Kick-off: serving robot for restaurants

Restaurants, cafés and karaoke bars are short of waiting staff. Our catering dealers ask for a serving robot: a wheeled machine of human shape that carries a tray from the kitchen to the table, greets the guests, waits while they take their dishes, and returns. We plan 150 a year.

What it must do:
- Carry 5 kg. A 260 mm plate and an 80 mm glass stand side by side on the flat of the tray, whose rim is 850 to 1,100 mm above the floor.
- Notice when a 200 g glass is lifted off.
- Travel at 0.6 m/s, cross 10 mm door strips and climb ramps of 1 in 12. Owners won't have strips laid in their floors.
- Stand 1,350 to 1,750 mm tall, at most 700 mm wide and 850 mm long, and turn on the spot within a 1,200 mm circle.
- Weigh at most 40 kg, so that two people can lift it.
- Work 8 hours on a charge, from 12 V, at a mean draw of 45 W.
- Stay upright under a steady push at shoulder height of a fifth of its own weight.
- Stop for people and chairs, and before a step down. An emergency stop must cut the motors whatever the software does.
- Survive a glass spilt over it, and daily wiping.

It must carry our order tablet on its back: 243 x 165 x 9 mm, with VESA 75 holes.

Cost aim: €3,500 a unit for parts and assembly, with at most €40,000 for all tools.

We have an assembly hall and a small machine shop. Our suppliers cover castings, mouldings, wood, composites, printed parts, sheet metal, welding, formed plastics, turned parts, looms and circuit boards.

**Design reasoning**

**What the tray and the floor demand**

The hard case is 5 kg held far forward on a tall, light body. I put the tray's centre 315 mm ahead of the body's axis. The load alone makes 49 N x 0.315 m = 15.4 N m; with about 1.9 kg of tray and carrier it is 21 N m, or 10.7 N m per arm.

I take 33 kg as a cautious estimate of the empty mass, so 38 kg loaded. A 1 in 12 ramp then asks 38 x 9.81 / 12 = 31 N of thrust.

**A still figure on a driving base**

| Choice | Taken | Rejected, and why |
|---|---|---|
| Arms | Fixed steel tubes | Motorised shoulders: 10.7 N m each just to hold the tray, plus brakes. Guests lift their own dishes, so motion earns nothing |
| Steering | Two driven wheels under the body's axis, run against each other | One steered wheel in front: it turns about the rear axle. With that axle 200 mm further back, the tray's corner sweeps 1,430 mm |
| Wheel mounting | Sprung cradle | Rigid wheels: at the foot of the ramp they hang 8.7 mm clear |
| Skin | Vacuum-formed halves | Injection moulding: 29 shells and a tray per robot, and moulds for them would far exceed €40,000 |

With the wheels under the axis, the tray's corner swings at 528 mm. The 3.5 kg battery lies low and 115 mm behind the axle, against the load.

**Keeping two tyres on the floor**

Three castors carry the rest of the weight, so all three touch on an uneven floor: one of 75 mm in the nose and two of 50 mm behind. On a 10 mm edge a 75 mm wheel needs 0.93 of its load as push; a 50 mm one needs 1.33. Two more 50 mm castors in front hang 2 mm clear as outriggers, so the large one meets a strip first.

The wheels sit on two steel rockers, welded to a cross tube so that both tyres resist a sideways push. Each spring gives 40 N at 146 mm from the pivot, which is 65 N at the wheel, 90 mm from it. The cradle's own weight brings this to about 82 N per tyre.

The pivot is ahead of the axle and 62 mm above the floor. Forward thrust therefore presses the tyres down by 62/90 = 0.69 of itself, and braking relieves them. At a friction of 0.6 the pair can push with 168 N and brake with 70 N; on wet tile, at 0.3, it brakes with 41 N.

The wheels fall 13 mm, enough for the ramp's foot. They rise 10.9 mm: its crest asks 8.7, and with less than 10 a door strip would lift the base. At the top of that swing the guides' 9 mm stems would catch in 13 mm holes, so those in the rockers are 15 mm.

**Torque at the wheels**

| Case | Needed | Available |
|---|---|---|
| Ramp, loaded | 31 N plus rolling | 2 x 2.7 N m / 0.075 m = 72 N rated |
| 10 mm strip, loaded | about 105 N, estimated | 160 N at peak; 168 N of grip |
| 0.6 m/s | 76 rpm | 110 rpm |

A planetary gear motor should not carry the wheel, so each axle runs in two 6901 bearings in its own housing. At peak thrust the tyre's force is about 160 N, and its overhang puts about 390 N on the outer bearing, well inside its static rating of about 1.5 kN. A D-shaped bore takes the torque from the motor's flat, and a key drives the hub. The motors stand 24 mm apart, more than the 22 mm shaft, so either one can slide off alone.

**A steel skeleton from deck to tray**

Two 31.75 mm square posts run up inside the legs to a waist plate, a spine and two crossbars. A 65 N push at the shoulders plus the overhang of loaded tray and arms gives 38 N m in each post at its lowest screw holes: about 28 N/mm². The single spine takes 45 N m at its lowest holes, or 33 N/mm². The 19.05 mm arm tubes see about 25 N/mm² at theirs. Even tripled at a hole's edge, 33 N/mm² stays under half of S235's yield of 235; the posts' foot welds take 42 N m, or 25 N/mm².

**A tray that feels the dish leave**

The formed tray lies on nine rubber pads and lifts off four magnets for washing. Its seat hangs on one 50 kg single-point load cell. Two screws, 2 mm under the seat's side rails, stop the seat if an overload presses it down or rolls it that far. Whether the cell outlives 2 mm has to be checked with its maker. Two sensors under the seat look down at the floor, 244 mm ahead of the front castor's contact.

**Making 150 a year**

| Pieces | Material | Process, and what it asks |
|---|---|---|
| Skirt, dome, body and limb shells, tray | ABS | Vacuum formed, routed; open halves with 2° draft |
| Formers inside the shells | ABS, 8 mm | Routed; edges drilled in a jig |
| Hands, ear caps, brow and knee covers | PA12 | Sintered; no tools for small, hollow or curved shapes |
| Face window; camera window | PETG; acrylic | Formed; laser cut |
| Bottom plate, rockers, supports | S235, 3.04 mm | Laser cut, bent, coated |
| Posts, spine, crossbars, arm tubes | S235 tube, 1.5 mm wall | Sawn and welded; arms bent |
| Decks, drip pan, brackets, carrier, seat | Aluminium 5052 | Laser cut, bent where needed |
| Pillars, housings, hubs | Aluminium 6061 | Turned |
| Axles, spring guides | Steel C45 | Turned |
| Springs | Spring steel | Coiled |

Bought parts include the gear motors, wheels, castors, bearings, battery, drivers, relays, sensors, screens and fasteners.

**Power, stop and leads**

The battery holds 12.8 V x 30 Ah = 384 Wh, against 45 W x 8 h = 360 Wh. The stop button's contact feeds the relay coils. Released, one relay cuts both drivers and two others put a resistor across each motor.

A camera in the crown reads landmarks, so the floor stays bare. Leads climb inside the leg posts; the tray's go down inside the arms, with plugs at shoulder and carrier. A drip pan on the top deck has two chutes that shed spills outside the electrics. The knee and calf leads sag into it before they reach the board.

**Building and opening it**

Castors and cradle go onto the bottom plate, then pillars, middle deck, electrics, top deck and leg posts. The skirt is lowered over the posts before the torso frame goes on. Shells, head, arms and tray follow. The back, the battery and the two dome halves come last and off first, which opens the electrics. The price is that the skirt can't come off with the arms in place.

**Check against the brief**

| Target | Verdict |
|---|---|
| 5 kg; plate and glass | Met: about 25 N/mm² of 235 in the arm tubes; plate and glass take 340 x 260 mm of a flat of about 393 x 293 mm |
| Rim 850 to 1,100 mm | Met: 966 mm |
| 200 g noticed | To be tested: 0.4% of the cell's range |
| 0.6 m/s | Met: the motors allow 0.86 m/s |
| Strips | To be tested on a dry floor: the wheels rise 10.9 mm, so a 10 mm strip leaves the base down. Missed on wet tile when loaded: 62 N of grip against about 105 N. A tread has to be found that keeps 0.5 on wet tile, for 125 N, and tried on a wet strip at the final weight. To mount a square edge from rest, the tyres themselves need 37.4/65 = 0.58, so 0.5 asks for a run-up, whose speed has to be worked out; so does a strip taken aslant, where the rigid cradle puts both tyres' load on one |
| Ramp | Climbing, met as drawn: 72 N of thrust against 31 N plus rolling, and 10.9 mm of rise where the crest asks 8.7. The longer base will ask more rise, which has to be worked out with it. Going down a wet one loaded, missed: 41 N of braking against a pull of 31 N takes 0.7 m to stop. The tread that keeps 0.5 on wet tile brakes with 61 N, against 37 N at 40 kg plus load; from 0.3 m/s that takes 0.08 m. The controller must go down no faster, and this has to be tried on a wet ramp |
| No floor strips | Met |
| Height, width, length | Met as drawn: 1,550, 588 and 764 mm. Whether the larger base and the bumpers stay within 700 and 850 mm is to be checked |
| Turning circle | 1,056 mm now; to be worked out again with the larger base and a bumper round the tray |
| 40 kg | Met so far: 30 kg nominal, 33 kg at the cautious estimate. That leaves 7 kg for the changes in this table, which must be weighed up once they are drawn |
| 8 h at 12 V | Met when new: 8.5 h at the full nominal capacity. Missed once the battery has lost more than 6% of it. It must become 40 Ah, good to a loss of 30%, for about 1.2 kg, a larger bay and a larger dome over it |
| Push of a fifth of its weight | Missed: it tips at an estimated 42 N empty, and at 35 N forward when loaded, against 59 to 65 N. The castors must stand further out on a wider and longer base, at the cost of aisle room and more wheel travel; how far has to be worked out, also for braking at 70 N, which pitches the loaded robot forward |
| People and chairs | To be tested; there is no contact bumper. The skirt needs a soft one that opens the stop circuit, and so does the carrier, reaching ahead of the tray and round its sides so that this still lifts off: the robot turns beside seated guests, and no sensor watches those sides at the tray's height. The force on a guest has to be measured, as even on a dry floor the robot takes 0.10 m to stop |
| Step down | Forward, to be tested: braking takes 0.10 m dry and 0.17 m wet, of 0.24 m. The longer base, the added weight and the sensors' delay eat into that, so these must look 0.3 m ahead of the moved front castor: at 40 kg plus load, wet braking takes 0.20 m, and a delay of 0.1 s another 0.06 m. No sensor looks down behind, so the controller never drives it backwards. It turns on the spot instead, and only where its map shows level floor all round. It stops 0.1 m short of a table, as the tray's corner swings 38 mm further out than its front edge |
| Emergency stop | Met by wiring. There is no holding brake, so on a ramp it rolls on, slowed by the resistors. Each drive needs a spring-closed brake, tested not to tip the robot; at 40 kg plus load it must hold over 37 N x 0.075 m / 2 = 1.4 N m. Its current has to fit in the 45 W, and the drives must move apart under the larger dome to make room for it |
| Spills and wiping | To be tested. The chutes end above the tyres and must lead past them; the load cell and plugs under the tray need sealed types or a cover |
| Tablet | Met for size and holes: VESA 75 brackets. It is drawn with a 9 to 36 V supply, USB, serial port and audio amplifier; the buyer has to say whether the order tablet has them |
| Greeting, waiting, returning | To be tested: screen, speaker, load cell and camera are drawn, their software isn't |
| Cost and tools | Not costed; formed shells, fixed arms, laser-cut parts and sintered small parts serve it. Parts, assembly and moulds must be quoted before release |

The model that follows has none of the changes that this table still asks for. I hold back its release until all of them are in it, the cost is quoted and the open tests are passed.

design.py (build123d, millimetres) builds the pieces and their assembly, and ends with product, the parts list, where each made piece names the folder of its shop programs. Its other words: bodies: what moves as one, the first standing still; joins: how the copies of a body hold; joints: a tree, each at 0 in the pose drawn; stops: copies that meet at the end of a range; rolls: how it runs on the floor; springs: their two ends; cables: drawn only; order: each copy with the way it comes from, and how far; show: about six seconds of the product at work; along: threaded on before the wire is fixed; carries: the load of its use; yearly: how many are made in a year; spec: the ratings, loads, sizes and flows of such a product; drives: what moves each axis; tools: tool points with their payload. Part 1 of 4:

FILE: design.py
"""Humanoid restaurant serving robot: formed ABS shells on a steel frame, on a base with two sprung drive wheels."""

import math
from bisect import bisect
from functools import cache

from build123d import *


SIDES = LEFT, RIGHT = (-1, 1)  # along x
FRONT, BACK = -1, 1  # along y
CUT = Mode.SUBTRACT
UP = (Align.CENTER, Align.CENTER, Align.MIN)
DOWN = (Align.CENTER, Align.CENTER, Align.MAX)

# Stock and common holes
THIN, SHEET, STOUT, PLATE = 1.9, 3.04, 4.76, 6.35
THIN_BEND, SHEET_BEND, STOUT_BEND = 2, 4, 7.5  # inside radii
POST, ARM, TUBE_WALL, TUBE_R = 31.75, 19.05, 1.5, 2.5  # square steel tubes
CLEAR = {3: 3.4, 4: 4.5, 5: 5.5, 6: 6.6, 8: 8.5}
PITCH = {3: 0.5, 4: 0.7, 5: 0.8, 6: 1, 8: 1.25, 12: 1.75}
WASHER = 1.6
CLINCH = {4: (5.4, 7.9, 2), 5: (6.4, 8.7, 2), 6: (8.7, 11, 4)}  # self-clinching nuts: shank, body, height
TAPPING, TAPPING_CLEAR, TAPPING_PILOT, TAPPING_ACCESS = 3.5, 4, 2.8, 8
CABLE_WAY, CABLE_TIE = 24, (3.6, 1.2)

# Shells. A row is (height, half width, depth in front, depth behind, fullness: 2 is an ellipse)
WALL, SEAM, BOND, TRIM_R = 3, 0.2, 0.15, 7
DRAFT = math.tan(math.radians(2))
QUARTER, SKIRTING = 10, 10  # points on a quarter section; how far a form runs on past its seam
SHIN = ((220, 66, 66, 66, 2.3), (258, 68.5, 68, 68, 2.3), (310, 74, 71, 71, 2.3), (380, 77, 73, 73, 2.3), (440, 75, 72, 72, 2.3),
        (480, 71, 70, 70, 2.3), (505, 67, 67, 67, 2.3), (524, 63, 64, 64, 2.3), (548, 60, 61, 61, 2.3))
THIGH = ((508, 68, 69, 69, 2.3), (545, 70, 72, 72, 2.3), (600, 75, 78, 78, 2.3), (650, 80, 84, 84, 2.3), (705, 84, 88, 88, 2.3),
         (760, 84, 91, 91, 2.3), (820, 80, 89, 89, 2.3), (852, 77, 86, 86, 2.3))
PELVIS = ((717, 30, 50, 50, 3), (724, 42, 76, 76, 3), (745, 47, 94, 94, 3.2), (790, 55, 101, 101, 3.2), (832, 72, 102, 102, 3.2),
          (858, 104, 102, 102, 3), (872, 134, 102, 102, 2.8), (884, 147, 102, 102, 2.8), (898, 151, 102, 102, 2.8), (916, 152, 102, 102, 2.8))
HIP = ((696, 62, 76, 76, 2.3), (760, 66, 82, 82, 2.3), (830, 63, 82, 82, 2.4), (862, 61, 76, 76, 2.5), (878, 50, 58, 58, 2.5), (885, 32, 34, 34, 2.3))
TORSO = ((868, 157, 107, 107, 2.8), (930, 157, 107, 106, 2.8), (985, 158, 112, 105, 2.8), (1040, 163, 121, 106, 2.9), (1100, 173, 128, 109, 3),
         (1160, 177, 128, 110, 3.2), (1208, 177, 119, 105, 3.2), (1236, 171, 106, 96, 3), (1256, 149, 90, 84, 2.7), (1273, 110, 75, 71, 2.3), (1283, 62, 62, 62, 2))
HEAD = ((1325, 61, 61, 61, 2), (1337, 80, 78, 74, 2.6), (1352, 99, 89, 86, 3.5), (1372, 108, 94, 96, 4), (1400, 111, 96, 103, 4.2), (1440, 112, 97, 106, 4.2),
        (1480, 111, 95, 103, 4), (1508, 107, 90, 96, 3.6), (1526, 97, 80, 84, 3), (1539, 76, 62, 64, 2.6), (1547, 30, 22, 22, 2.3))
SHOULDER = ((170, 70, 68, 68, 2.5), (196, 69, 68, 68, 2.5), (236, 63, 64, 64, 2.4), (260, 55, 56, 56, 2.3), (277, 42, 44, 44, 2.2), (288, 27, 28, 28, 2), (294, 9, 9, 9, 2))  # along x
UPPER_ARM = ((900, 38, 38, 38, 2), (1010, 38, 38, 38, 2), (1120, 38, 38, 38, 2))
FOREARM = ((-36, 11, 9, 9, 2.4), (-30, 21, 20, 20, 2.6), (-17, 25, 31, 31, 2.8), (2, 25.5, 36, 36, 2.8), (30, 26, 38, 38, 2.8), (55, 33, 39, 39, 2.5),
           (88, 39, 39, 39, 2.2), (130, 38, 37, 37, 2.2), (175, 32, 32, 32, 2.1), (218, 27, 27, 27, 2))  # from the elbow; front is its top
SHIN_Z, THIGH_Z, PELVIS_Z, TORSO_Z, HEAD_Z = (225, 523), (524, 835), (712, 892), (884, 1288), (1320, 1550)  # trimmed ends
SHOULDER_X, UPPER_ARM_Z, FOREARM_END = 184, (916, 1104), 203
LEG_X, HIP_X, ARM_X, SHOULDER_Z, ELBOW_Z = 101, 96, 234, 1165, 952
GROIN, THIGH_SLANT = (-84, 696), 40.5  # the thigh's top edge: its inner end and its angle
EDGING_W, EDGING_T = 8, 1.2  # the channel on that edge
CALF_FLAT, CALF_FLAT_Z = 2.6, 388  # oval flats at 45 degrees
CALF_EYE_D, CALF_EYE_HOLE, CALF_EYE_Z, CALF_PLUG, CALF_PLUG_Z = 18, 18.5, 384, (12.7, 16), 328  # on the outer front flats; plug: hole, head
CALF_EYE_L, CALF_NUT = (28, 7), (24, 4)  # sensor: behind and before the flat; nut: flats, height
FORK_GAP, FORK_Z, FORK_CHEEK_Z = 56, 993, 937
TUBE_NOTCH, CROSSBAR_NOTCH = (25, 36), 50
BIB, BIB_AT, BIB_LEAN, BIB_FLANK = ((38, 0), (56, 80)), (0, -123.5, 1168), 17, 60  # the hollow under the bow tie
NECK_D, NECK_Z, NECK_PLAY = 104, (1270, 1336), 0.7
COLLAR_D, COLLAR_WALL, COLLAR_Z, COLLAR_PLAY = 81, 2, (1076, 1130), 1.5
FACE = ((82, 1480), (82, 1400), (38, 1400), (31, 1367))  # right half of the window
PANE_W, PANE_Z, PANE_T = 176, (1363, 1485), 1.5
BROW, BROW_T = ((50, 1481), (66, 1552)), 3
KNEE, KNEE_T = ((36, 491), (31, 523)), 4
EAR_D, EAR_Z, EAR_RIM_X, EAR_X, PRINT_WALL = 132, 1436, 117, 126, 2
PEG_HOLE, PEG_BARB, PEG_RAMP, PEG_SLOT, PEG_AT = 12, 0.5, 35, (0.8, 2), (22, 34)  # the slot parts a barbed prong from its peg
PEG_BARB_W = 6  # the barb stands on the middle of the prong, where all of it gives way
CAMERA_Y, CAMERA_HOLE, CAMERA_WINDOW_T = -30, 30, 2
LENS_D, SHROUD_D, SHROUD_L = 14, 17.5, 15.5  # the shroud presses on the window, and keeps the lamps' reflections out of the lens
PLUG_HOLE, PLUG_X = 25, 241
DISH_D, DISH_DEPTH, DISH_FLANK, DISH_BLEND = 36, 7, 15, 8  # the hollow round that plug
TABLET_Z, TABLET_PAD, TABLET_OPENING = 1107, (272, 194, 122), (232, 152)  # pad: width, height, face
PANEL_Z, PANEL_PAD, PAD_R, PAD_EDGE, PAD_DRAFT = 958, (200, 116, 112), 22, 7, 5
STOP_X, STOP_TRAVEL, SPEAKER_X, BUTTON_HOLE, SPEAKER_PITCH, GRILLE_HOLE, GRILLE_PITCH = -60, 5, 56, 22.5, 42, 4, 8

# Formers: ABS plates that tie the shells to the frame, as (rows, height, tube, angle of the shell screws)
FORMER_T, FORMER_BAND, FORMER_BAR, FORMER_FINGER, FORMER_PLAY = 8, 14, 17, 12, 0.2
FORMERS = {"Ankle": (SHIN, 356, POST, 22), "Calf": (SHIN, 430, POST, 22), "Knee": (THIGH, 548, POST, 23), "Thigh": (THIGH, 684, POST, 21),
           "Pelvis": (PELVIS, 828, POST, 26), "Waist": (TORSO, 908, POST, 46), "Chest": (TORSO, 1140, POST, 57), "Head": (HEAD, EAR_Z, POST, 73),
           "Upper arm": (UPPER_ARM, 1012, ARM, 35), "Elbow": (FOREARM, 92, ARM, 35), "Wrist": (FOREARM, 140, ARM, 35)}
COLLAR_SCREW_Z = 1090
INNER_CAP_X, CAP_SCREW_ANGLE, CAP_SCREW_LEAD = 196, 52, 2

# Skirt and dome
SKIRT_PLAN = ((162, -299, 62), (278, 15, 120), (168, 262, 90))  # right corners with their radii
SKIRT_Z, SKIRT_EDGE, LEDGE, LEDGE_SLOPE = (30, 142), 10, (243, 113), 13  # ledge: a radius and its height
DOME_R, DOME_Z, DOME_RIM_Z = 248, 62, 114.5
DOME_SCREWS = (15.5, 45)  # elevations, on the four diagonals
ANKLE_GAP, ANKLE_LAP = 1.5, 16  # the dome parts between the legs, and the shins run on into it; its back half covers the battery
SEAL_W, SEAL_T, SEAL_SQUEEZE = 10, 4, 1  # sponge tape along that parting and round the shins
DAMPER_D, DAMPER_T, DAMPER_GAP = 16, 1, 0.8  # rubber washers between the shells and their tabs
SONAR_D, SONAR_PITCH, SONAR_Z, SONAR_X, SONAR_Y, KNEE_SONAR_Z = 10, 22, 64, 64, -222, 508
LIGHT_Z, LIGHT_T = (32, 40), 2
SOCKET_X, SOCKET_HOLE, BREAKER_HOLE, INLET_Z, REAR_SONAR_X = 45, 20.5, 12.2, 66, 92

# Chassis
BASE_HALF, TROUGH_Z, TROUGH_Y, BASE_Y = 177, 33, (-124, 82), (-260, 186)
NOSE, WING_X, RELIEF_Z, CASTOR_PAD = ((36, BASE_Y[0]), (75, -192)), 80, 56, 33
ROCKER_SLOT, ROCKER_SLOT_AT = (25, 82), (152, -3)  # a drooping rocker dips through it
TROUGH_WINDOW, SHELF_WINDOW, KING_PIN_HOLE = (196, 162), (100, 76), 32
FRONT_CASTOR = dict(d=75, w=25, h=95, plate=(60, 60, 2), holes=(48, 48, 6.2), trail=25, hub=32, axle=8, race=(44, 8))
CORNER_CASTOR = dict(d=50, w=20, h=70, plate=(60, 60, 2), holes=(48, 48, 6.2), trail=23, hub=25, axle=6, race=(40, 8))
FRONT_CASTOR_Y, CORNER_CASTORS_AT = -227, ((134, 195), (126, -230))  # as far out as they can swivel inside the skirt
WING_GAP = 2  # the wing castors are outriggers, clear of the floor: the large castor carries the nose and meets a step first
DECK_Z, TOP_Z, TOP_DECK, TOP_WINDOW = 150, 225, (280, 132), (126, 86)
PAN, PAN_T, PAN_RIM, PAN_RELIEF, CHUTE, CHUTE_SLOPE = (292, 148), 1.21, 12, 4, (376, 156), 40  # drip pan, and overall with its chutes
DECK_PLAN = ((108, -195), (125, -165), (169, -115), (179, 56), (169, 115), (125, 165), (103, 165), (103, 44))
PILLAR_D, PILLAR_THREAD, PILLAR_AT, FRONT_PILLAR_AT, WING_PILLAR_AT = 15.875, 15, (112, 52), (62, -178), (100, -182)
REAR_PILLAR_AT, TAIL_PILLAR_AT = (146, 103), (122, 150)
TAB_W, TAB_END, STAY_R, STAY_FOOT = 20, 11, 183, 15
BATTERY, BATTERY_Y, BAY_H, BAY_PLAY, BAY_STUD_AT = (190, 120, 110), 115, 26, 1, (60, 135)
BATTERY_PLUG, BATTERY_PLUG_AT, BATTERY_PLUG_IN, BATTERY_POLES = (16, 8, 12), (50, 150), 7, 7.2  # XT60
LID_W, LID_Y, LID_SCREW_X, FOAM_T, FOAM_SQUEEZE = 24, 94, 114, 3, 1
BOARD, BOARD_R, BOARD_HOLES, BOARD_Y, STANDOFF = (130, 84, 1.6), 3, (120, 74), -112, 10
PLUGS = {"supply": (-57, 16), "relay": (-57, -2), "light": (-57, -19), "stop": (-46, 35), "button": (-32, 35), "eye": (-16, 35), "left driver": (0, 35), "right driver": (16, 35),
         "tablet": (-40, 22), "vision": (33, 35), "tray": (49, 35), **{f"sonar {k}": (18 * k - 63, -35) for k in range(1, 7)}, "sonar 7": (58, 0), "sonar 8": (58, -14),
         "left calf": (30, -23), "right calf": (42, -23)}  # on the main board
PLUG_POLES = {"supply": (2, 3.96), "relay": (8, 2.5), "light": (2, 2)}  # number and pitch, along y
DRIVER, DRIVER_HOLES, DRIVER_AT = (84, 58, 26), (76, 50), (48, -8)
DRIVER_POLES = {"plus": -26, "minus": -18, "bus": -9, "motor": 0, "brake": 14, "output": 24}
TERMINAL, TERMINAL_HOLES, TERMINAL_WAYS, TERMINAL_PITCH, TERMINAL_ENTRY = (60, 14, 14), 52, 6, 7, (4, 6)  # entry: diameter, depth
TERMINAL_X, TERMINAL_Y = {"battery": -66, "minus": 0, "drive": 66}, 33
RESISTOR, RESISTOR_AT, RESISTOR_HOLE, RESISTOR_TAGS = (48, 10, 10), (64, -52), 11, (38, 16)  # tags: spacing, height
RELAY_AT, BRAKE_RELAY_AT, RELAY_HOLE, FUSE_AT, FUSE_HOLES = (-142, -10), (94, -102), 24, (144, -4), 56
DIODE_AT, DIODE_HOLE, BOND_AT = (112, 0), 15, (-106, 0)
GROMMET_AT, REAR_GROMMET_Y, GROMMET_HOLE, BASE_TIE_Z = (14, -55), 80, 20, 112

# Drives, measured outward from the gearbox's face
WHEEL_D, WHEEL_W, TYRE_T, TRACK = 150, 35, 12, 400
AXLE_Z, GEARBOX_X = WHEEL_D / 2, 143  # the gap between the motors is longer than a shaft, so that each can be drawn off
MOTOR_D, GEARBOX_L, MOTOR_L, ENCODER_L = 42, 50, 67, 14
MOTOR_BOSS, MOTOR_PCD, MOTOR_SHAFT, MOTOR_SHAFT_L, MOTOR_FLAT = 25, 32, 8, 22, 3
HOUSING_D, HOUSING_L, HOUSING_LIP, PILOT_L, FLANGE_D, FLANGE_T, FLANGE_PCD = 44, 34, 21, 3, 66, 8, 54
BEARING_BORE, BEARING_D, BEARING_W, BEARINGS_AT = 12, 24, 6, (6.4, 26)  # 6901
CIRCLIP_AT, CIRCLIP_GROOVE, CIRCLIP_SLOT = 5, 25.2, 1.3  # DIN 472 24 x 1.2
AXLE_FROM, AXLE_STEP, AXLE_COLLAR, PRESS = 4, 15, 19, 0.01
D_BORE_AT, D_BORE_PLAY, AXLE_PILOT, AXLE_PILOT_TO = (10, 23), 0.02, 6, 26  # takes the motor's shaft with its flat; milled out, then sized by a broach whose chips lie in the pilot hole
GRUB_D, GRUB_L, GRUB_AT, GRUB_ACCESS = 5, 6, 18, 6  # set screw on that flat
HUB_BORE, HUB_D, HUB_AT, HUB_FLANGE_D, HUB_FLANGE_AT, WHEEL_PCD, WEB_T = 10, 22, (35, 58), 50, (46, 52), 38, 5
KEY, KEY_L, KEY_AT, KEY_DEPTH, HUB_KEYWAY, AXLE_THREAD = 3, 16, 46, 1.8, 1.4, 10  # DIN 6885 A 3 x 3 x 16
ROCKER_AT, ROCKER_R, ROCKER_EYE = 1, 33, 18
CROSS_TUBE_AT, CROSS_TUBE_SEAT = (22, 111), 13  # y, z; it welds the rockers into one cradle, so that the tyres resist a sideways push
PIVOT_Y, PIVOT_Z, PIVOT_X, PIVOT_D, PIVOT_L = -90, 62, 145, 10, 50  # shoulder screw ISO 7379 10 x 50
SLEEVE_D, SLEEVE_L, BUSH_D, BUSH_L, BUSH_FLANGE = 22.225, 40.5, 16, 10, (22, 3)
SUPPORT_W, SUPPORT_SCREWS = 40, 20
SPRING_AT, SPRING_D, SPRING_WIRE, SPRING_COILS, SPRING_FREE = (166, 56), 22, 1.8, 11, 93  # 40 N as fitted, and 82 N on each tyre
SPRING_TAB_Z, SPRING_TAB_W, SPRING_HOLE, SPRING_TOP = 68, 28, 15, 130
PRELOAD_D, PRELOAD_FROM, PRELOAD_RELIEF = 12, 120, (9.4, 3.15)  # the guide's thread; its nuts set a tyre's load by 10 N each way
PRELOAD_WASHER, PRELOAD_NUT = (13, 24, 2.5), (18, 6)  # ISO 7089 and ISO 4035
GUIDE_D, GUIDE_STEM, BUFFER_D, BUFFER_H, BUMP = PILLAR_D, 9, 20, 12, 7  # the wheels rise 10.9, more than a door strip

# Frame
FLANGE, FLANGE_HOLES, FLANGE_BORE, WAIST_Z, NECK_TOP = 64, 46, 27, 805, 1505
SHOULDER_PLATE, SHOULDER_SCREWS, SHOULDER_ACCESS, NECK_PLATE, NECK_SCREWS = (42, 66), 48, 11, (68, 40), (25, 8)
ARM_TOP, ARM_BEND, FOREARM_SLOPE, WRIST_Y, ARM_END_Y = 1203, 57, 13, -185, -290
NUT_BAR, NUT_BAR_Y, CARRIER_SCREWS_Y, HAND_SCREW_Y, LEAD_HOLE, LEAD_HOLE_Y = 14.287, (-222, -289), (-231, -257), -280, 12.7, -214
TABLET, VESA, TABLET_BOLTS = (243, 165, 9), 75, 26  # VESA 75
SPACER_D, SPACER_WALL, SPACER_HOLE = 7.938, 1.2, 8.2
ARM_TIE_X, NECK_TIE_Z, ARM_LEAD, NECK_LEAD = 160, 1350, 3, 4
LEAD_PLUG, SHOULDER_PLUG_X, WRIST_PLUG_AT = (24, 12, 7), 128, (160, -230)
DISPLAY, DISPLAY_HOLES, DISPLAY_Y, DISPLAY_Z = (174, 136, 6), (120, 90), -63, 1428
VISION, VISION_HOLES = (46, 46, 24), 34

# Hands and tray
PALM, PALM_R = ((-192, 40, 40, 0), (-208, 41, 41, 0), (-232, 44, 54, 2), (-268, 42, 56, 6), (-294, 34, 54, 4)), 16  # y, width, height, shift inward
FINGER_D, FINGERS_Z, FINGER = 12.5, (20, 6.5, -7, -20.5), ((0, -290), (-8, -311), (-27, -323), (-46, -322))
THUMB_D, THUMB = 16, ((12, -224, 14), (10, -250, 29), (3, -274, 36))
TRAY, TRAY_Y, TRAY_T, TRAY_R, TRAY_RIM, TRAY_SLANT = (450, 350, 25), -315, 2.7, 36, 12, 28
CARRIER_Y, CARRIER_NOSE, CELL, CELL_HOLES, CELL_PAD = (-222, -266), (20, -283), (30, 130, 22), (15, 106), 24
OVERLOAD_AT, OVERLOAD_L, OVERLOAD_GAP = (126, -249), 40, 2  # a stop under each side rail of the seat; its gap is set with a gauge
SEAT, SEAT_FLANGE, FEET, MAGNET_D, MAGNET_H, MAGNET_STUD, RING_T = (270, 290), (170, 28), (236, 250), 12, 6, 6.5, 5
TRAY_PAD_D, TRAY_PAD_H = 16, 8  # rubber pads that carry the tray's floor
TRAY_PADS = ((0, -131), (0, -12), (0, 132)), ((50, -72), (52, 30), (126, 0))  # on the middle line, and to each side
EYE, EYE_HOLES = (42, 14, 14), 32
FLOOR_EYE_AT = (62, -446)  # behind the seat's flange; they find a step down 240 ahead of the castors
BOTTLES, BOTTLE_D, BOTTLE_H, BOTTLE_CAP = ((-22, -398), (61, -386)), 56, 148, (29, 22)
TIE, TIE_AT, TIE_LEAN, TIE_BAND_Z = (112, 58, 16), (0, -76, 1289), 22, (1294, 1306)

# Sizes that follow
DECK_TOP, TOP_UNDER, PAN_TOP = DECK_Z + SHEET, TOP_Z - PLATE, TOP_Z + PAN_T
FRONT_SHELF, REAR_SHELF = FRONT_CASTOR["h"] + SHEET, CORNER_CASTOR["h"] + SHEET
WING_SHELF = REAR_SHELF + WING_GAP
BATTERY_Z = REAR_SHELF + THIN
LID_Z = BATTERY_Z + BATTERY[2] + FOAM_T - FOAM_SQUEEZE
SPRING_SEAT = SPRING_TAB_Z + SHEET
GUIDE_STOP = PIVOT_Z + (SPRING_AT[1] + GUIDE_D / 2 - PIVOT_Y) * math.tan(math.radians(BUMP)) + (SPRING_SEAT - PIVOT_Z) / math.cos(math.radians(BUMP))
DROOP = math.degrees(math.atan((SPRING_TAB_Z - TROUGH_Z - BUFFER_H) / (SPRING_AT[1] + BUFFER_D / 2 - PIVOT_Y)))
SUPPORT_GAP = PIVOT_L - SHEET
ROCKER_X, MOTOR_PLUG_X = GEARBOX_X + ROCKER_AT, GEARBOX_X - GEARBOX_L - MOTOR_L - ENCODER_L / 2
POST_Z, SPINE_Z = (PAN_TOP + PLATE, WAIST_Z - PLATE), (WAIST_Z + PLATE, NECK_TOP - PLATE)
CROSSBAR_X = (POST / 2, ARM_X - ARM / 2 - PLATE)
WRIST_Z = ELBOW_Z + WRIST_Y * math.tan(math.radians(FOREARM_SLOPE))
CARRIER_TOP = WRIST_Z - ARM / 2
CELL_Z = CARRIER_TOP + SHEET
SEAT_Z = CELL_Z + CELL[2] + SHEET
SEAT_TOP = SEAT_Z + STOUT
TRAY_Z = SEAT_TOP + TRAY_PAD_H
TABLET_BACK = TABLET_PAD[2] - WALL - 0.5 - TABLET[2]
BRACKET_Y = DISPLAY_Y + DISPLAY[2]


# ---------------------------------------------------------------- Forms that several pieces share

@cache
def flowing(rows):
    """The rows every half millimetre, on curves that pass through them and never overshoot."""
    steps = [math.hypot(b[0] - a[0], max(abs(v - u) for u, v in zip(a[1:4], b[1:4]))) for a, b in zip(rows, rows[1:])]
    rates = [[(v - u) / h for u, v in zip(a, b)] for a, b, h in zip(rows, rows[1:], steps)]
    slopes = [rates[0], *([2 * p * q / (p + q) if p * q > 0 else 0 for p, q in zip(a, b)] for a, b in zip(rates, rates[1:])), rates[-1]]
    fine = []
    for k, h in enumerate(steps):
        for t in (i / round(2 * h) for i in range(round(2 * h))):
            fine.append([(1 + 2 * t) * (1 - t) ** 2 * a + t * (1 - t) ** 2 * h * p + t * t * (3 - 2 * t) * b + t * t * (t - 1) * h * q
                         for a, b, p, q in zip(rows[k], rows[k + 1], slopes[k], slopes[k + 1])])
    return fine + [list(rows[-1])]


def row_at(rows, z):
    fine = flowing(rows)
    k = min(max(bisect([r[0] for r in fine], z), 1), len(fine) - 1)
    return [u + (v - u) * (z - fine[k - 1][0]) / (fine[k][0] - fine[k - 1][0]) for u, v in zip(fine[k - 1], fine[k])]


def grown(rows, by):
    """The rows of a cover that lies on the upper part of a body."""
    return tuple((z + by * (k / (len(rows) - 1)) ** 4, a + by, f + by, b + by, n) for k, (z, a, f, b, n) in enumerate(rows))


def spot(row, side, angle):
    """A point of a section, angle degrees from the middle of its front or back, and the outward direction there."""
    a, b, n = row[1], row[2 if side == FRONT else 3], row[4]
    s, c = abs(math.sin(math.radians(angle))), abs(math.cos(math.radians(angle)))
    u, v = (w * (s ** n + c ** n) ** (-1 / n) for w in (s, c))
    half = a - DRAFT * b * v
    out = Vector(math.copysign(b * u ** (n - 1), angle), side * (half * v ** (n - 1) + DRAFT * b * u ** n)).normalized()
    return Vector(math.copysign(half * u, angle), side * b * v, row[0]), out


def outline(rows, z, side, inset=0.0):
    """Half a section at height z, from seam to seam, of the surface that lies inset under the skin."""
    near = [(r, math.sqrt(inset ** 2 - (r[0] - z) ** 2)) for r in flowing(rows) if abs(r[0] - z) < inset]
    row, points = row_at(rows, z), []
    for k in range(QUARTER, -1, -1):
        at, out = spot(row, side, 90 * k / QUARTER)
        sink = max([inset] + [reach + (at - spot(r, side, 90 * k / QUARTER)[0]).dot(out) for r, reach in near])
        points.append(at - (Vector(sink / out.X, 0) if k == QUARTER else out * sink))
    return points + [Vector(-p.X, p.Y, z) for p in points[-2::-1]]


@cache
def skin(rows, side, inset=0.0):
    """The front or back of a body, lofted through its rows; with inset, the room inside a wall of that thickness."""
    fine, past = flowing(rows), SKIRTING + inset
    count, low, high = min(max(len(fine) // 24, 16), 36), rows[0][0], rows[-1][0]
    sections = []
    for k in range(count + 1):
        z = low + inset + (fine[round(k * (len(fine) - 1) / count)][0] - low) * (1 - 2 * inset / (high - low))
        points = outline(rows, z, side, inset)
        start, end = (Vector(way * (points[0].X + DRAFT * past), -side * past, z) for way in (1, -1))
        rise = [Vector(-DRAFT * abs(points[1].Y), points[1].Y), Vector(-DRAFT * abs(points[1].Y), -points[1].Y)]
        arch = Edge.make_spline(points, rise, parameters=list(range(len(points))), scale=False)
        sections.append(Wire([Edge.make_line(start, points[0]), arch, Edge.make_line(points[-1], end), Edge.make_line(end, start)]))
    return Solid.make_loft(sections)


def seat(rows, side, angle, z, proud=0.1):
    """Where a screw or plug sits on a skin, square to it."""
    at, out = spot(row_at(rows, z), side, angle)
    climb = spot(row_at(rows, z + 1), side, angle)[0] - spot(row_at(rows, z - 1), side, angle)[0]
    normal = Vector(out.X, out.Y, -climb.dot(out) / climb.Z).normalized()
    return facing(at + normal * proud, normal)


def section(rows, z, inset, thickness=0.0):
    """The largest face that a plate of that thickness can have at height z, inset under the skin."""
    points = []
    for side in (FRONT, BACK):
        low, high = (outline(rows, z + way * thickness / 2, side, inset) for way in (-1, 1))
        points += [min(Vector(p.X, p.Y), Vector(q.X, q.Y), key=abs) for p, q in zip(low, high)][::side][:-1]
    return Face(Wire([Edge.make_spline(points, periodic=True)]))


def facing(at, way):
    return Plane(at, z_dir=way).location


def block(x, y, z):
    """A box between two values on each axis."""
    return Solid.make_box(*(abs(b - a) for a, b in (x, y, z)), Plane((min(x), min(y), min(z))))


def half_space(side, z):
    """What is left of a formed half when it is trimmed at its seam and at two heights."""
    return block((-300, 300), (side * SEAM, side * 300), z)


def mirrored(points):
    return [*points, *((-p[0], *p[1:]) for p in reversed(points))]


def corners(x, y):
    return [(a * x, b * y) for a in SIDES for b in SIDES]


def pair(x, y):
    return [(side * x, y) for side in SIDES]


def rounded(points, radius=None):
    """A polygon with round corners; a point may bring a radius of its own."""
    face = Face(Wire.make_polygon([p[:2] for p in points]))
    for p in points:
        if r := p[2] if len(p) > 2 else radius:
            face = face.fillet_2d(r, [face.vertices().sort_by_distance((*p[:2], 0))[0]])
    return face if face.normal_at().Z > 0 else -face


def folded(line, thickness=SHEET, radius=SHEET_BEND):
    """The section of a bent sheet, from the corners of its middle line."""
    line = [Vector(p) for p in line]
    runs = [(b - a).normalized() for a, b in zip(line, line[1:])]
    edges = {}
    for way in SIDES:
        edges[way] = []
        for at, a, b in zip(line, [runs[0], *runs], [*runs, runs[-1]]):
            at += Vector(-a.Y - b.Y, a.X + b.X) * (way * thickness / 2 / (1 + a.dot(b)))
            turn = a.cross(b).Z * way
            edges[way].append((at.X, at.Y, 0 if abs(turn) < 1e-9 else radius + thickness * (turn < 0)))
    return rounded(edges[1] + edges[-1][::-1])


def belted(rounds):
    """The face inside a band that is drawn tight round circles (x, y, radius)."""
    rounds = sorted(rounds, key=lambda c: math.atan2(c[1], c[0]))
    outs = []
    for a, b in zip(rounds, rounds[1:] + rounds[:1]):
        run = Vector(b[:2]) - Vector(a[:2])
        outs.append(run.normalized().rotate(Axis.Z, -math.degrees(math.acos((a[2] - b[2]) / abs(run)))))
    arcs = [Edge.make_three_point_arc(*(Vector(x, y) + way.normalized() * r for way in (a, (b - a).rotate(Axis.Z, -90), b))) for (x, y, r), a, b in zip(rounds, outs[-1:] + outs, outs)]
    return Face(Wire(arcs + [Edge.make_line(a @ 1, b @ 0) for a, b in zip(arcs, arcs[1:] + arcs[:1])]))


def spun(profile):
    """The face that a round piece is revolved from, as (diameter, height) corners."""
    return Plane.XZ * Face(Wire.make_polygon([(d / 2, z) for d, z in profile]))


def tube_section(size):
    with BuildSketch() as tube:
        RectangleRounded(size, size, TUBE_R)
        RectangleRounded(size - 2 * TUBE_WALL, size - 2 * TUBE_WALL, TUBE_R - TUBE_WALL, mode=CUT)
    return tube.sketch


def drill(places, d):
    """Holes along z, through whatever stands there."""
    return [Pos(*tuple(at)[:2], -200) * Solid.make_cylinder(d / 2, 1800) for at in places]


def bores(places, d, depth=None):
    """Through holes in a wall, or pilot holes with a drill's point, at the seats of their screws."""
    profile = [(0, 6), (d, 6), (d, -depth), (0, -depth - 0.3 * d)] if depth else [(0, 8), (d, 8), (d, -12), (0, -12)]
    return [place * Solid.revolve(spun(profile), 360, Axis.Z) for place in places]


# ---------------------------------------------------------------- Places

def drive_place(side):
    return Plane((side * GEARBOX_X, 0, AXLE_Z), x_dir=(0, 0, 1), z_dir=(side, 0, 0)).location


def pivot_place(side):
    return facing((side * PIVOT_X, PIVOT_Y, PIVOT_Z), (side, 0, 0))


def ring(pcd):
    return [place for place in PolarLocations(pcd / 2, 4, 45).local_locations]


def on_dome(azimuth, elevation, radius):
    return Rot(0, 0, azimuth) * Pos(0, 0, DOME_Z) * Rot(0, 90 - elevation, 0) * Pos(0, 0, radius)


def on_skirt(a, b, at, z):
    """A place on the skirt's face from corner a to corner b, nearest to a point; its x points up."""
    run = (Vector(b[:2]) - Vector(a[:2])).normalized()
    out = Vector(run.Y, -run.X)
    foot = Vector(a[:2]) + run * (Vector(at) - Vector(a[:2])).dot(run) + Vector(0, 0, z) - out * DRAFT * (z - SKIRT_Z[0])
    return Plane(foot, x_dir=Vector(0, 0, 1) - out * DRAFT, z_dir=out + Vector(0, 0, DRAFT)).location


def shell_seats(name, side=BACK):
    rows, z, _, angle = FORMERS[name]
    return [seat(rows, side, way * angle, z, 0.24 if rows == HEAD else 0.1) for way in SIDES]


def grip(tube):
    """What a former's screw passes through: the whole of an arm tube, or the front wall of a post, which it enters by a hole behind."""
    return TUBE_WALL if tube == POST else tube


def frame_seat(name):
    _, z, tube, _ = FORMERS[name]
    return facing((0, grip(tube) - tube / 2, z), (0, 1, 0))


def pegs(hand, side):
    heights = EAR_Z - PEG_AT[1], EAR_Z + PEG_AT[1]
    return [Plane((hand * row_at(HEAD, z)[1], side * PEG_AT[0], z), x_dir=(0, 0, z - EAR_Z), z_dir=(hand, 0, 0)).location for z in heights]


def cap_seats(side):
    return [seat(SHOULDER, side, -CAP_SCREW_ANGLE, x) for x in (INNER_CAP_X, ARM_X + CAP_SCREW_LEAD)]


def calf_seat(hand, z):
    """A place on the outer front flat of a calf; its x points up."""
    at, out = spot(row_at(SHIN, CALF_FLAT_Z), FRONT, hand * 45)
    return Plane(at - out * CALF_FLAT + Vector(0, 0, z - CALF_FLAT_Z), x_dir=(0, 0, 1), z_dir=out).location


def castor_holes(size):
    return [Pos(x, y) for x, y in corners(size["holes"][0] / 2, size["holes"][1] / 2)]


FLIP = Rot(180, 0, 0)
DIAGONALS = (45, 135, 225, 315)
LEGS = [Pos(side * LEG_X, 0, 0) for side in SIDES]
ARMS = [Pos(side * ARM_X, 0, 0) for side in SIDES]
FOREARM_PLACE = Pos(0, 0, ELBOW_Z) * Rot(FOREARM_SLOPE, 0, 0) * Plane((0, 0, 0), x_dir=(-1, 0, 0), z_dir=(0, -1, 0)).location
CAPS = [Rot(0, 0, turn) * Plane((0, 0, SHOULDER_Z), x_dir=(0, 0, -1), z_dir=(1, 0, 0)).location for turn in (180, 0)]
DRIVES, PIVOTS = [drive_place(side) for side in SIDES], [pivot_place(side) for side in SIDES]
FRONT_PLATE_PLACE = Pos(0, FRONT_CASTOR_Y, FRONT_CASTOR["h"])
FRONT_CASTOR_PLACE = FRONT_PLATE_PLACE * Rot(0, 0, -90)  # trailing
CORNER_CASTOR_PLACES = [Pos(*at, shelf - SHEET) * Rot(0, 0, -90) for end, shelf in zip(CORNER_CASTORS_AT, (REAR_SHELF, WING_SHELF)) for at in pair(*end)]
CASTOR_HOLES = [FRONT_PLATE_PLACE * h for h in castor_holes(FRONT_CASTOR)] + [p * h for p in CORNER_CASTOR_PLACES for h in castor_holes(CORNER_CASTOR)]
SUPPORT_HOLES = [(x, PIVOT_Y + way * SUPPORT_SCREWS / 2) for x, _ in pair(PIVOT_X, 0) for way in SIDES]
PILLAR_FEET = [*((*at, TROUGH_Z) for at in corners(*PILLAR_AT) + pair(*SPRING_AT)), *((*at, FRONT_SHELF) for at in pair(*FRONT_PILLAR_AT)),
               *((*at, REAR_SHELF) for at in pair(*REAR_PILLAR_AT) + pair(*TAIL_PILLAR_AT)), *((*at, WING_SHELF) for at in pair(*WING_PILLAR_AT))]
GROMMETS = pair(*GROMMET_AT) + pair(REAR_PILLAR_AT[0], REAR_GROMMET_Y)
RELAYS = [Pos(*RELAY_AT, DECK_TOP), *(Pos(*at, DECK_TOP) * Rot(0, 0, 180) for at in pair(*BRAKE_RELAY_AT))]  # drive, left brake, right brake
FLANGE_BOLTS = [(side * LEG_X + x, y) for side in SIDES for x, y in corners(FLANGE_HOLES / 2, FLANGE_HOLES / 2)]
BOARD_POSTS = [(x, BOARD_Y + y) for x, y in corners(BOARD_HOLES[0] / 2, BOARD_HOLES[1] / 2)]
DRIVER_SCREWS = [(cx + way * DRIVER_HOLES[0] / 2, cy + way * DRIVER_HOLES[1] / 2) for cx, cy in pair(*DRIVER_AT) for way in SIDES]
DECK_SCREWS = [*((x, y, 3) for x, y in DRIVER_SCREWS), *((FUSE_AT[0], FUSE_AT[1] + way * FUSE_HOLES / 2, 3) for way in SIDES),
               *((*tuple((at * Pos(0, RELAY_HOLE)).position)[:2], 3) for at in RELAYS), (DIODE_AT[0] - DIODE_HOLE, DIODE_AT[1], 3), (*BOND_AT, 0),
               *((x + way * TERMINAL_HOLES / 2, TERMINAL_Y, 3) for x in TERMINAL_X.values() for way in SIDES), *((x, y - RESISTOR_HOLE, 1) for x, y in pair(*RESISTOR_AT)),
               *((*at, THIN) for at in pair(LID_SCREW_X, LID_Y)), *((*tuple(Vector(STAY_R + STAY_FOOT, 0).rotate(Axis.Z, a))[:2], THIN) for a in DIAGONALS)]
COLLAR_R = DOME_R - WALL - SEAM  # the skirt's collar, inside the dome
TAB_R, STAY_TAB_R = (r - WALL - DAMPER_GAP for r in (COLLAR_R, DOME_R))
DOME_SEATS = [on_dome(a, e, DOME_R + 0.1) for e in DOME_SCREWS for a in DIAGONALS]
PLAN = mirrored(SKIRT_PLAN)
SONARS = [*(on_skirt(PLAN[-1], PLAN[0], (side * SONAR_X, 0), SONAR_Z) for side in SIDES),
          on_skirt(PLAN[-2], PLAN[-1], (-SKIRT_PLAN[0][0] - 28, SONAR_Y), SONAR_Z), on_skirt(PLAN[0], PLAN[1], (SKIRT_PLAN[0][0] + 28, SONAR_Y), SONAR_Z),
          *(on_skirt(PLAN[2], PLAN[3], (side * REAR_SONAR_X, 0), SONAR_Z) for side in SIDES)]
SOCKET_PLACE, BREAKER_PLACE = (on_skirt(PLAN[2], PLAN[3], (side * SOCKET_X, 0), INLET_Z) for side in SIDES)
KNEE_SONAR = Plane((0, -row_at(SHIN, KNEE_SONAR_Z)[2] - 0.5, KNEE_SONAR_Z), x_dir=(1, 0, 0), z_dir=(0, -1, 0)).location
SONAR_EYES = [Pos(way * SONAR_PITCH / 2, 0, 0) for way in SIDES]
STOP_PLACE, BUTTON_PLACE, SPEAKER_PLACE = (Plane((x, PANEL_PAD[2], PANEL_Z), x_dir=(-1, 0, 0), z_dir=(0, 1, 0)).location for x in (STOP_X, 0, SPEAKER_X))
SPEAKER_HOLES = [SPEAKER_PLACE * Pos(at) for at in corners(SPEAKER_PITCH / 2, SPEAKER_PITCH / 2)]
GRILLE = [SPEAKER_PLACE * Pos(GRILLE_PITCH * (i + j / 2), GRILLE_PITCH * j * math.sin(math.radians(60))) for i in range(-2, 3) for j in range(-2, 3) if abs(i + j) < 3]
CAMERA_PLACE = Pos(0, CAMERA_Y, HEAD[-1][0])
VESA_HOLES = [(x, TABLET_Z + z) for x, z in corners(VESA / 2, VESA / 2)]
DISPLAY_SCREWS = [(x, DISPLAY_Z + z) for x, z in corners(DISPLAY_HOLES[0] / 2, DISPLAY_HOLES[1] / 2)]
CELL_ENDS = [TRAY_Y + way * CELL_HOLES[1] / 2 for way in (BACK, FRONT)]  # fixed, live
FOOT_PLACES = [(x, TRAY_Y + y) for x, y in corners(FEET[0] / 2, FEET[1] / 2)]
PAD_PLACES = [(x, TRAY_Y + y) for x, y in (*TRAY_PADS[0], *mirrored(TRAY_PADS[1]))]
FLOOR_EYE_SCREWS = [(x + way * EYE_HOLES / 2, y) for x, y in pair(*FLOOR_EYE_AT) for way in SIDES]
SEAT_FRONT = TRAY_Y - SEAT[1] / 2 - STOUT_BEND - STOUT  # outside of the flange
EYE_Z = SEAT_TOP - SEAT_FLANGE[1] + EYE[2] / 2 - 1


# ---------------------------------------------------------------- Formed shells. Each body is also the room inside it, with inset = WALL

@cache
def skirt_body(inset=0.0):
    low = SKIRT_Z[0] - SKIRTING - inset
    fall = math.tan(math.radians(LEDGE_SLOPE))
    apex = LEDGE[1] + LEDGE[0] * fall - inset / math.cos(math.radians(LEDGE_SLOPE))
    with BuildPart() as body:
        with BuildSketch(Plane.XY.offset(low)):
            add(rounded(PLAN))
            offset(amount=DRAFT * (SKIRT_Z[0] - low) - inset)
        extrude(amount=apex - low, taper=math.degrees(math.atan(DRAFT)))
        revolve(spun([(0, 0), (800, 0), (800, apex - 400 * fall), (0, apex)]), Axis.Z, mode=Mode.INTERSECT)
        fillet([e for e in body.edges() if e.bounding_box().min.Z > SONAR_Z and e.bounding_box().max.Z < LEDGE[1] + 1], SKIRT_EDGE - inset)
        add(Pos(0, 0, DOME_Z) * Solid.make_sphere(COLLAR_R - inset) & block((-300, 300), (-300, 300), (LEDGE[1] - 20, SKIRT_Z[1] + SKIRTING + inset)))
    return body.part


def make_skirt():
    with BuildPart() as skirt:
        add(skirt_body())
        add(skirt_body(WALL), mode=CUT)
        add(block((-400, 400), (-400, 400), SKIRT_Z), mode=Mode.INTERSECT)
        add(bores([p * eye for p in SONARS for eye in SONAR_EYES], SONAR_D + 0.2), mode=CUT)
        add(bores(DOME_SEATS[:4], CLEAR[5]), mode=CUT)
        add(bores([SOCKET_PLACE], SOCKET_HOLE) + bores([BREAKER_PLACE], BREAKER_HOLE), mode=CUT)
    return skirt.part


def ankle_notch(hand, side, gap):
    """Half of the outline, seen from above, that lies so far off a shin where it passes through the dome."""
    points = []
    for k in range(-QUARTER, QUARTER + 1):
        z = SHIN_Z[0]
        for _ in range(3):
            at, out = spot(row_at(SHIN, z), side, 90 * k / QUARTER)
            z = DOME_Z + math.sqrt(DOME_R ** 2 - (hand * LEG_X + at.X) ** 2 - at.Y ** 2)
        points.append(Vector(hand * LEG_X + at.X, at.Y) + out * gap)
    start, end = (Vector(p.X, -side * SKIRTING) for p in (points[0], points[-1]))
    return Face(Wire([Edge.make_spline(points), *Wire.make_polygon([points[-1], end, start, points[0]], close=False).edges()]))


def make_dome(side=FRONT):
    """Each half slides off level, and leaves the legs and the skirt in place."""
    with BuildPart() as dome:
        with Locations((0, 0, DOME_Z)):
            Sphere(DOME_R)
            Sphere(DOME_R - WALL, mode=CUT)
        add(half_space(side, (DOME_RIM_Z, DOME_Z + DOME_R + 1)), mode=Mode.INTERSECT)
        for hand in SIDES:
            extrude(ankle_notch(hand, side, ANKLE_GAP), DOME_Z + DOME_R, dir=(0, 0, 1), mode=CUT)
        add(bores(DOME_SEATS, CLEAR[5]), mode=CUT)
    return dome.part


def make_battery_cover():
    return make_dome(BACK)


def calf_flats(inset=0.0):
    """What is pared off the four diagonals of a calf."""
    places = [spot(row_at(SHIN, CALF_FLAT_Z), side, way * 45) for side in (FRONT, BACK) for way in SIDES]
    return [facing(at - out * (CALF_FLAT + inset), out) * block((-200, 200), (-200, 200), (0, 30)) for at, out in places]


@cache
def shin_body(side, inset=0.0):
    with BuildPart() as body:
        add(skin(SHIN, side, inset))
        add(calf_flats(inset)[side + 1:side + 3], mode=CUT)
    return body.part


def ankle_trim(hand):
    """What is routed off a shin, seen from the front: an arc that follows the dome, a little under it."""
    points = []
    for k in (0, QUARTER, -1):
        z = SHIN_Z[0]
        for _ in range(3):
            at = outline(SHIN, z, FRONT, WALL)[k]
            z = DOME_Z - ANKLE_LAP + math.sqrt(DOME_R ** 2 - (hand * LEG_X + at.X) ** 2 - at.Y ** 2)
        points.append(Vector(at.X, z))
    arc = Edge.make_three_point_arc(*points)
    return Pos(arc.arc_center) * Face(Wire.make_circle(arc.radius))


def make_shin(side, hand):
    with BuildPart() as shin:
        add(shin_body(side))
        add(shin_body(side, WALL), mode=CUT)
        add(half_space(side, SHIN_Z), mode=Mode.INTERSECT)
        extrude(Plane.XZ * ankle_trim(hand), 200, both=True, mode=CUT)
        if side == FRONT:
            add(bores([KNEE_SONAR * eye for eye in SONAR_EYES], SONAR_D + 0.2), mode=CUT)
            add(bores([calf_seat(hand, CALF_EYE_Z)], CALF_EYE_HOLE) + bores([calf_seat(hand, CALF_PLUG_Z)], CALF_PLUG[0]), mode=CUT)
        else:
            add(bores(shell_seats("Ankle") + shell_seats("Calf"), TAPPING_CLEAR), mode=CUT)
    return shin.part


def make_left_shin_front():
    return make_shin(FRONT, LEFT)


def make_right_shin_front():
    return make_shin(FRONT, RIGHT)


def make_left_shin_back():
    return make_shin(BACK, LEFT)


def make_right_shin_back():
    return make_shin(BACK, RIGHT)


@cache
def make_knee_cover():
    """Frames the knee's range sensor."""
    with BuildPart() as cover:
        extrude(Plane.XZ * rounded(mirrored(KNEE), 2), 100)
        add(skin(grown(SHIN, KNEE_T), FRONT), mode=Mode.INTERSECT)
        add(skin(grown(SHIN, BOND), FRONT), mode=CUT)
        add(bores([KNEE_SONAR * eye for eye in SONAR_EYES], SONAR_D + 0.4), mode=CUT)
    return cover.part


def thigh_trim(hand, lift=0.0):
    """What is routed off a thigh, seen from the front."""
    line = [Vector(GROIN) + Vector(run, lift).rotate(Axis.Z, THIGH_SLANT) for run in (-20, 240)]
    return rounded([(hand * p.X, p.Y) for p in (*line, Vector(line[0].X, line[1].Y))])


def make_thigh(side, hand):
    with BuildPart() as thigh:
        add(skin(THIGH, side))
        add(skin(THIGH, side, WALL), mode=CUT)
        add(half_space(side, THIGH_Z), mode=Mode.INTERSECT)
        extrude(Plane.XZ * thigh_trim(hand), 200, both=True, mode=CUT)
        if side == BACK:
            add(bores(shell_seats("Knee") + shell_seats("Thigh"), TAPPING_CLEAR), mode=CUT)
    return thigh.part


def make_left_thigh_front():
    return make_thigh(FRONT, LEFT)


def make_right_thigh_front():
    return make_thigh(FRONT, RIGHT)


def make_left_thigh_back():
    return make_thigh(BACK, LEFT)


def make_right_thigh_back():
    return make_thigh(BACK, RIGHT)


def drafted_end(side, z, way):
    """The plane that gives draft to a closed end; way points into the body."""
    return Plane((0, 0, z), z_dir=(0, -side * DRAFT, way))


def pelvis_body(side, inset=0.0):
    with BuildPart() as body:
        add(skin(PELVIS, side, inset))
        split(bisect_by=drafted_end(side, PELVIS[0][0] + inset + 0.5, 1))
        add([Pos(x, 0, 0) * skin(HIP, side, inset) for x in (-HIP_X, HIP_X)])
    return body.part


def make_pelvis(side):
    with BuildPart() as pelvis:
        add(half_space(side, PELVIS_Z))
        add(pelvis_body(side), mode=Mode.INTERSECT)
        fillet([e for e in pelvis.edges() if min(e.bounding_box().size.Y, e.bounding_box().size.Z) > 50], 1)  # the creases round the hips
        add(pelvis_body(side, WALL), mode=CUT)
        if side == BACK:
            add(bores(shell_seats("Pelvis"), TAPPING_CLEAR), mode=CUT)
    return pelvis.part


def make_pelvis_front():
    return make_pelvis(FRONT)


def make_pelvis_back():
    return make_pelvis(BACK)


def neck_cuff(side, z, inset):
    """Half of the short cuff that closes round the neck."""
    radius = NECK_D / 2 + WALL
    return skin(tuple((v, radius + DRAFT * radius / 2, radius + NECK_PLAY, radius + NECK_PLAY, 2) for v in z), side, inset)


def bib(inset):
    with BuildPart() as hollow:
        for height in (-inset, 12):
            with BuildSketch(Plane(Pos(BIB_AT) * Rot(90 - BIB_LEAN, 0, 0)).offset(height)):
                add(rounded(mirrored(BIB), 10))
                offset(amount=1 + height * math.tan(math.radians(BIB_FLANK)) + inset / math.cos(math.radians(BIB_FLANK)))
        loft()
    return hollow.part


def pad(size, z, inset):
    """A raised flat on the back."""
    with BuildPart() as raised:
        with BuildSketch(Plane.XZ.offset(-40)), Locations((0, z)):
            spread = (size[2] - 40) * math.tan(math.radians(PAD_DRAFT)) - inset
            RectangleRounded(size[0] + 2 * spread, size[1] + 2 * spread, PAD_R + spread)
        extrude(amount=size[2] - 40 - inset, dir=(0, 1, 0), taper=PAD_DRAFT)
        fillet(raised.faces().sort_by(Axis.Y)[-1].edges(), PAD_EDGE - inset)
    return raised.part


def torso_body(side, inset=0.0):
    with BuildPart() as body:
        add(skin(TORSO, side, inset))
        add(neck_cuff(side, (NECK_Z[0] - 10, TORSO_Z[1] + 16), inset))
        if side == FRONT:
            add(bib(inset), mode=CUT)
        else:
            add(pad(TABLET_PAD, TABLET_Z, inset))
            add(pad(PANEL_PAD, PANEL_Z + 20, inset))
    return body.part


def tablet_opening():
    return rounded([(x, TABLET_Z + z) for x, z in mirrored([(TABLET_OPENING[0] / 2, way * TABLET_OPENING[1] / 2) for way in SIDES])], TRIM_R)


def crossbar_notches():
    return [facing((side * row_at(TORSO, SHOULDER_Z)[1], 0, SHOULDER_Z), (side, 0, 0)) for side in SIDES]


def make_torso(side):
    with BuildPart() as torso:
        add(half_space(side, TORSO_Z))
        add(torso_body(side), mode=Mode.INTERSECT)
        add(torso_body(side, WALL), mode=CUT)
        add(bores(crossbar_notches(), CROSSBAR_NOTCH), mode=CUT)
        if side == BACK:
            extrude(Plane.XZ * tablet_opening(), -200, mode=CUT)
            add(bores(shell_seats("Waist") + shell_seats("Chest"), TAPPING_CLEAR), mode=CUT)
            add(bores([STOP_PLACE, BUTTON_PLACE], BUTTON_HOLE) + bores(SPEAKER_HOLES, CLEAR[3]) + bores(GRILLE, GRILLE_HOLE), mode=CUT)
    return torso.part


def make_chest():
    return make_torso(FRONT)


def make_back():
    return make_torso(BACK)


def make_neck():
    with BuildPart() as neck:
        with BuildSketch(Plane.XY.offset(NECK_Z[0])):
            Circle(NECK_D / 2)
            Circle(NECK_D / 2 - WALL, mode=CUT)
        extrude(amount=NECK_Z[1] - NECK_Z[0])
    return neck.part


def head_body(side, inset=0.0):
    with BuildPart() as body:
        add(skin(HEAD, side, inset))
        for row, way in ((HEAD[0], 1), (HEAD[-1], -1)):
            split(bisect_by=drafted_end(side, row[0] + way * (inset + 0.5), way))
        add(neck_cuff(side, (HEAD_Z[0] - 16, NECK_Z[1] + 10), inset))
    return body.part


def face_opening():
    return rounded(mirrored(FACE), TRIM_R)


def make_head(side):
    with BuildPart() as head:
        add(half_space(side, HEAD_Z))
        add(head_body(side), mode=Mode.INTERSECT)
        add(head_body(side, WALL), mode=CUT)
        add(bores(shell_seats("Head", side), TAPPING_CLEAR) + bores(pegs(LEFT, side) + pegs(RIGHT, side), PEG_HOLE), mode=CUT)
        if side == FRONT:
            extrude(Plane.XZ * face_opening(), 200, mode=CUT)
            add(bores([CAMERA_PLACE], CAMERA_HOLE), mode=CUT)
    return head.part


def make_head_front():
    return make_head(FRONT)

def make_head_back():
    return make_head(BACK)


def make_face_window():
    with BuildPart() as pane:
        add(block((-PANE_W / 2, PANE_W / 2), (-200, -20), PANE_Z))
        add(skin(HEAD, FRONT, WALL + BOND), mode=Mode.INTERSECT)
        add(skin(HEAD, FRONT, WALL + BOND + PANE_T), mode=CUT)
    return pane.part


def make_brow_cover():
    """Covers the vision unit's opening and carries its window."""
    with BuildPart() as brow:
        extrude(Plane.XZ.offset(1) * rounded(mirrored(BROW), 2), 200)
        add(skin(grown(HEAD, BROW_T), FRONT), mode=Mode.INTERSECT)
        add(skin(grown(HEAD, BOND + 0.05), FRONT), mode=CUT)
        add(bores([CAMERA_PLACE], CAMERA_HOLE), mode=CUT)
    return brow.part


def make_camera_window():
    with BuildPart() as window:
        Cylinder(CAMERA_HOLE / 2 - 0.1, CAMERA_WINDOW_T, align=UP)
    return window.part


def make_ear_cap(hand):
    """A shallow dish over the head's screws. Four pegs locate it; their prongs clip it in, and let go at a firm pull."""
    with BuildPart() as ear:
        for inset, mode in ((0, Mode.ADD), (PRINT_WALL, CUT)):
            rim, edge, crown = EAR_D / 2 - inset, EAR_RIM_X - inset / 2, EAR_X - inset
            with BuildSketch(Plane.XY.offset(EAR_Z)):
                with BuildLine():
                    Polyline((hand * crown, 0), (hand * (90 - inset), 0), (hand * (90 - inset), rim), (hand * edge, rim))
                    Spline((hand * edge, rim), (hand * (crown - 3), rim - 10), (hand * crown, 0), tangents=((hand, -0.3), (0, -1)))
                make_face()
            revolve(axis=Axis((0, 0, EAR_Z), (1, 0, 0)), mode=mode)
        for side in (FRONT, BACK):
            add(skin(grown(HEAD, 0.3), side), mode=CUT)
        for peg in pegs(hand, FRONT) + pegs(hand, BACK):
            root, catch, d = EAR_X - PRINT_WALL - abs(peg.position.X), -WALL - 1.1, PEG_HOLE - 0.3
            barb, tip = PEG_HOLE + 2 * PEG_BARB, catch - 4.5
            crest = catch - (barb - d) / 2 / math.tan(math.radians(PEG_RAMP))
            plain, barbed = (Solid.revolve(spun([(0, root), (d, root), (d, catch), *bulge, (d - 1.2, tip), (0, tip)]), 360, Axis.Z) for bulge in ([], [(barb, crest)]))
            add(peg * plain)
            add(peg * (barbed & block((PEG_SLOT[1], barb), (-PEG_BARB_W / 2, PEG_BARB_W / 2), (tip, catch))))
            add(peg * block(PEG_SLOT, (-barb, barb), (tip, root - 2)), mode=CUT)
    return ear.part


def make_left_ear_cap():
    return make_ear_cap(LEFT)


def make_right_ear_cap():
    return make_ear_cap(RIGHT)


def plug_seat(side):
    return seat(SHOULDER, side, 0, PLUG_X, 0.05 - DISH_DEPTH)


@cache
def shoulder_body(side, inset=0.0):
    """A shoulder with its dish, which is blended into it."""
    flank, floor = math.radians(DISH_FLANK), seat(SHOULDER, side, 0, PLUG_X, -DISH_DEPTH - inset)
    foot, reach = DISH_D / 2 + inset * math.tan(flank / 2), 2 * DISH_D
    rim = (reach - foot) * math.tan(flank)
    with BuildPart() as body:
        add(skin(SHOULDER, side, inset))
        add(floor * Solid.revolve(Plane.XZ * rounded([(0, 0), (foot, 0, DISH_BLEND + inset), (reach, rim), (0, rim)]), 360, Axis.Z), mode=CUT)
        fillet(body.faces().filter_by(GeomType.CONE)[0].edges().filter_by(GeomType.BSPLINE), DISH_BLEND - inset)
    return body.part


@cache
def make_shoulder_cap(side):
    """Lies along its own z, with its x pointing down. One half is a right front or a left back, the other the reverse."""
    with BuildPart() as cap:
        add(shoulder_body(side))
        add(shoulder_body(side, WALL), mode=CUT)
        add(half_space(side, (SHOULDER_X, 300)), mode=Mode.INTERSECT)
        with BuildSketch(Plane.YZ), Locations((0, ARM_X)):
            Circle(COLLAR_D / 2 + COLLAR_PLAY)
        extrude(amount=100, mode=CUT)
        add(bores(cap_seats(side), TAPPING_CLEAR) + bores([plug_seat(side)], PLUG_HOLE), mode=CUT)
    return cap.part


def make_shoulder_cap_a():
    return make_shoulder_cap(FRONT)


def make_shoulder_cap_b():
    return make_shoulder_cap(BACK)


def elbow_fork():
    """What is routed out of an upper arm, so that two cheeks are left beside the elbow."""
    reach = UPPER_ARM[0][1] + 8
    return rounded(mirrored([(reach, UPPER_ARM_Z[0] - 30, 0), (reach, UPPER_ARM_Z[0] - 12, 0), (FORK_GAP / 2, FORK_CHEEK_Z, 0), (FORK_GAP / 2, FORK_Z, TRIM_R)]))


@cache
def make_upper_arm(side):
    with BuildPart() as arm:
        add(skin(UPPER_ARM, side))
        add(skin(UPPER_ARM, side, WALL), mode=CUT)
        add(half_space(side, UPPER_ARM_Z), mode=Mode.INTERSECT)
        extrude(Plane.XZ * elbow_fork(), 100, both=True, mode=CUT)
        if side == BACK:
            add(bores(shell_seats("Upper arm") + upper_seats(), TAPPING_CLEAR), mode=CUT)
    return arm.part


def upper_seats(lift=0.0):
    """The upper former's screws, which pass through the collar too."""
    return [Pos(0, 0, COLLAR_SCREW_Z - FORMERS["Upper arm"][1]) * place * Pos(0, 0, lift) for place in shell_seats("Upper arm")]


def make_upper_arm_front():
    return make_upper_arm(FRONT)


def make_upper_arm_back():
    return make_upper_arm(BACK)


def collar_seats():
    return upper_seats(COLLAR_D / 2 - abs(Vector(tuple(upper_seats()[0].position)[:2])))


def make_arm_collar():
    with BuildPart() as collar:
        with BuildSketch(Plane.XY.offset(COLLAR_Z[0])):
            Circle(COLLAR_D / 2)
            Circle(COLLAR_D / 2 - COLLAR_WALL, mode=CUT)
        extrude(amount=COLLAR_Z[1] - COLLAR_Z[0])
        add(bores(collar_seats(), TAPPING_CLEAR), mode=CUT)
    return collar.part


def tube_notch():
    return rounded(mirrored([(TUBE_NOTCH[0] / 2, FOREARM[0][0] - 20, 0), (TUBE_NOTCH[0] / 2, TUBE_NOTCH[1] - 18, TRIM_R)]))


@cache
def make_forearm(side):
    with BuildPart() as forearm:
        add(skin(FOREARM, side))
        add(skin(FOREARM, side, WALL), mode=CUT)
        add(half_space(side, (-100, FOREARM_END)), mode=Mode.INTERSECT)
        if side == FRONT:
            extrude(Plane.XZ * tube_notch(), 100, mode=CUT)
        else:
            add(bores(shell_seats("Elbow") + shell_seats("Wrist"), TAPPING_CLEAR), mode=CUT)
    return forearm.part


def make_forearm_top():
    return make_forearm(FRONT)


def make_forearm_bottom():
    return make_forearm(BACK)


def jointed(points, d):
    """A finger: round links between ball knuckles."""
    points = [Vector(p) for p in points]
    links = [Solid.make_cylinder(d / 2 - 0.7, abs(b - a), Plane(a, z_dir=b - a)) for a, b in zip(points, points[1:])]
    return links + [Pos(p) * Solid.make_sphere(d / 2) for p in points]
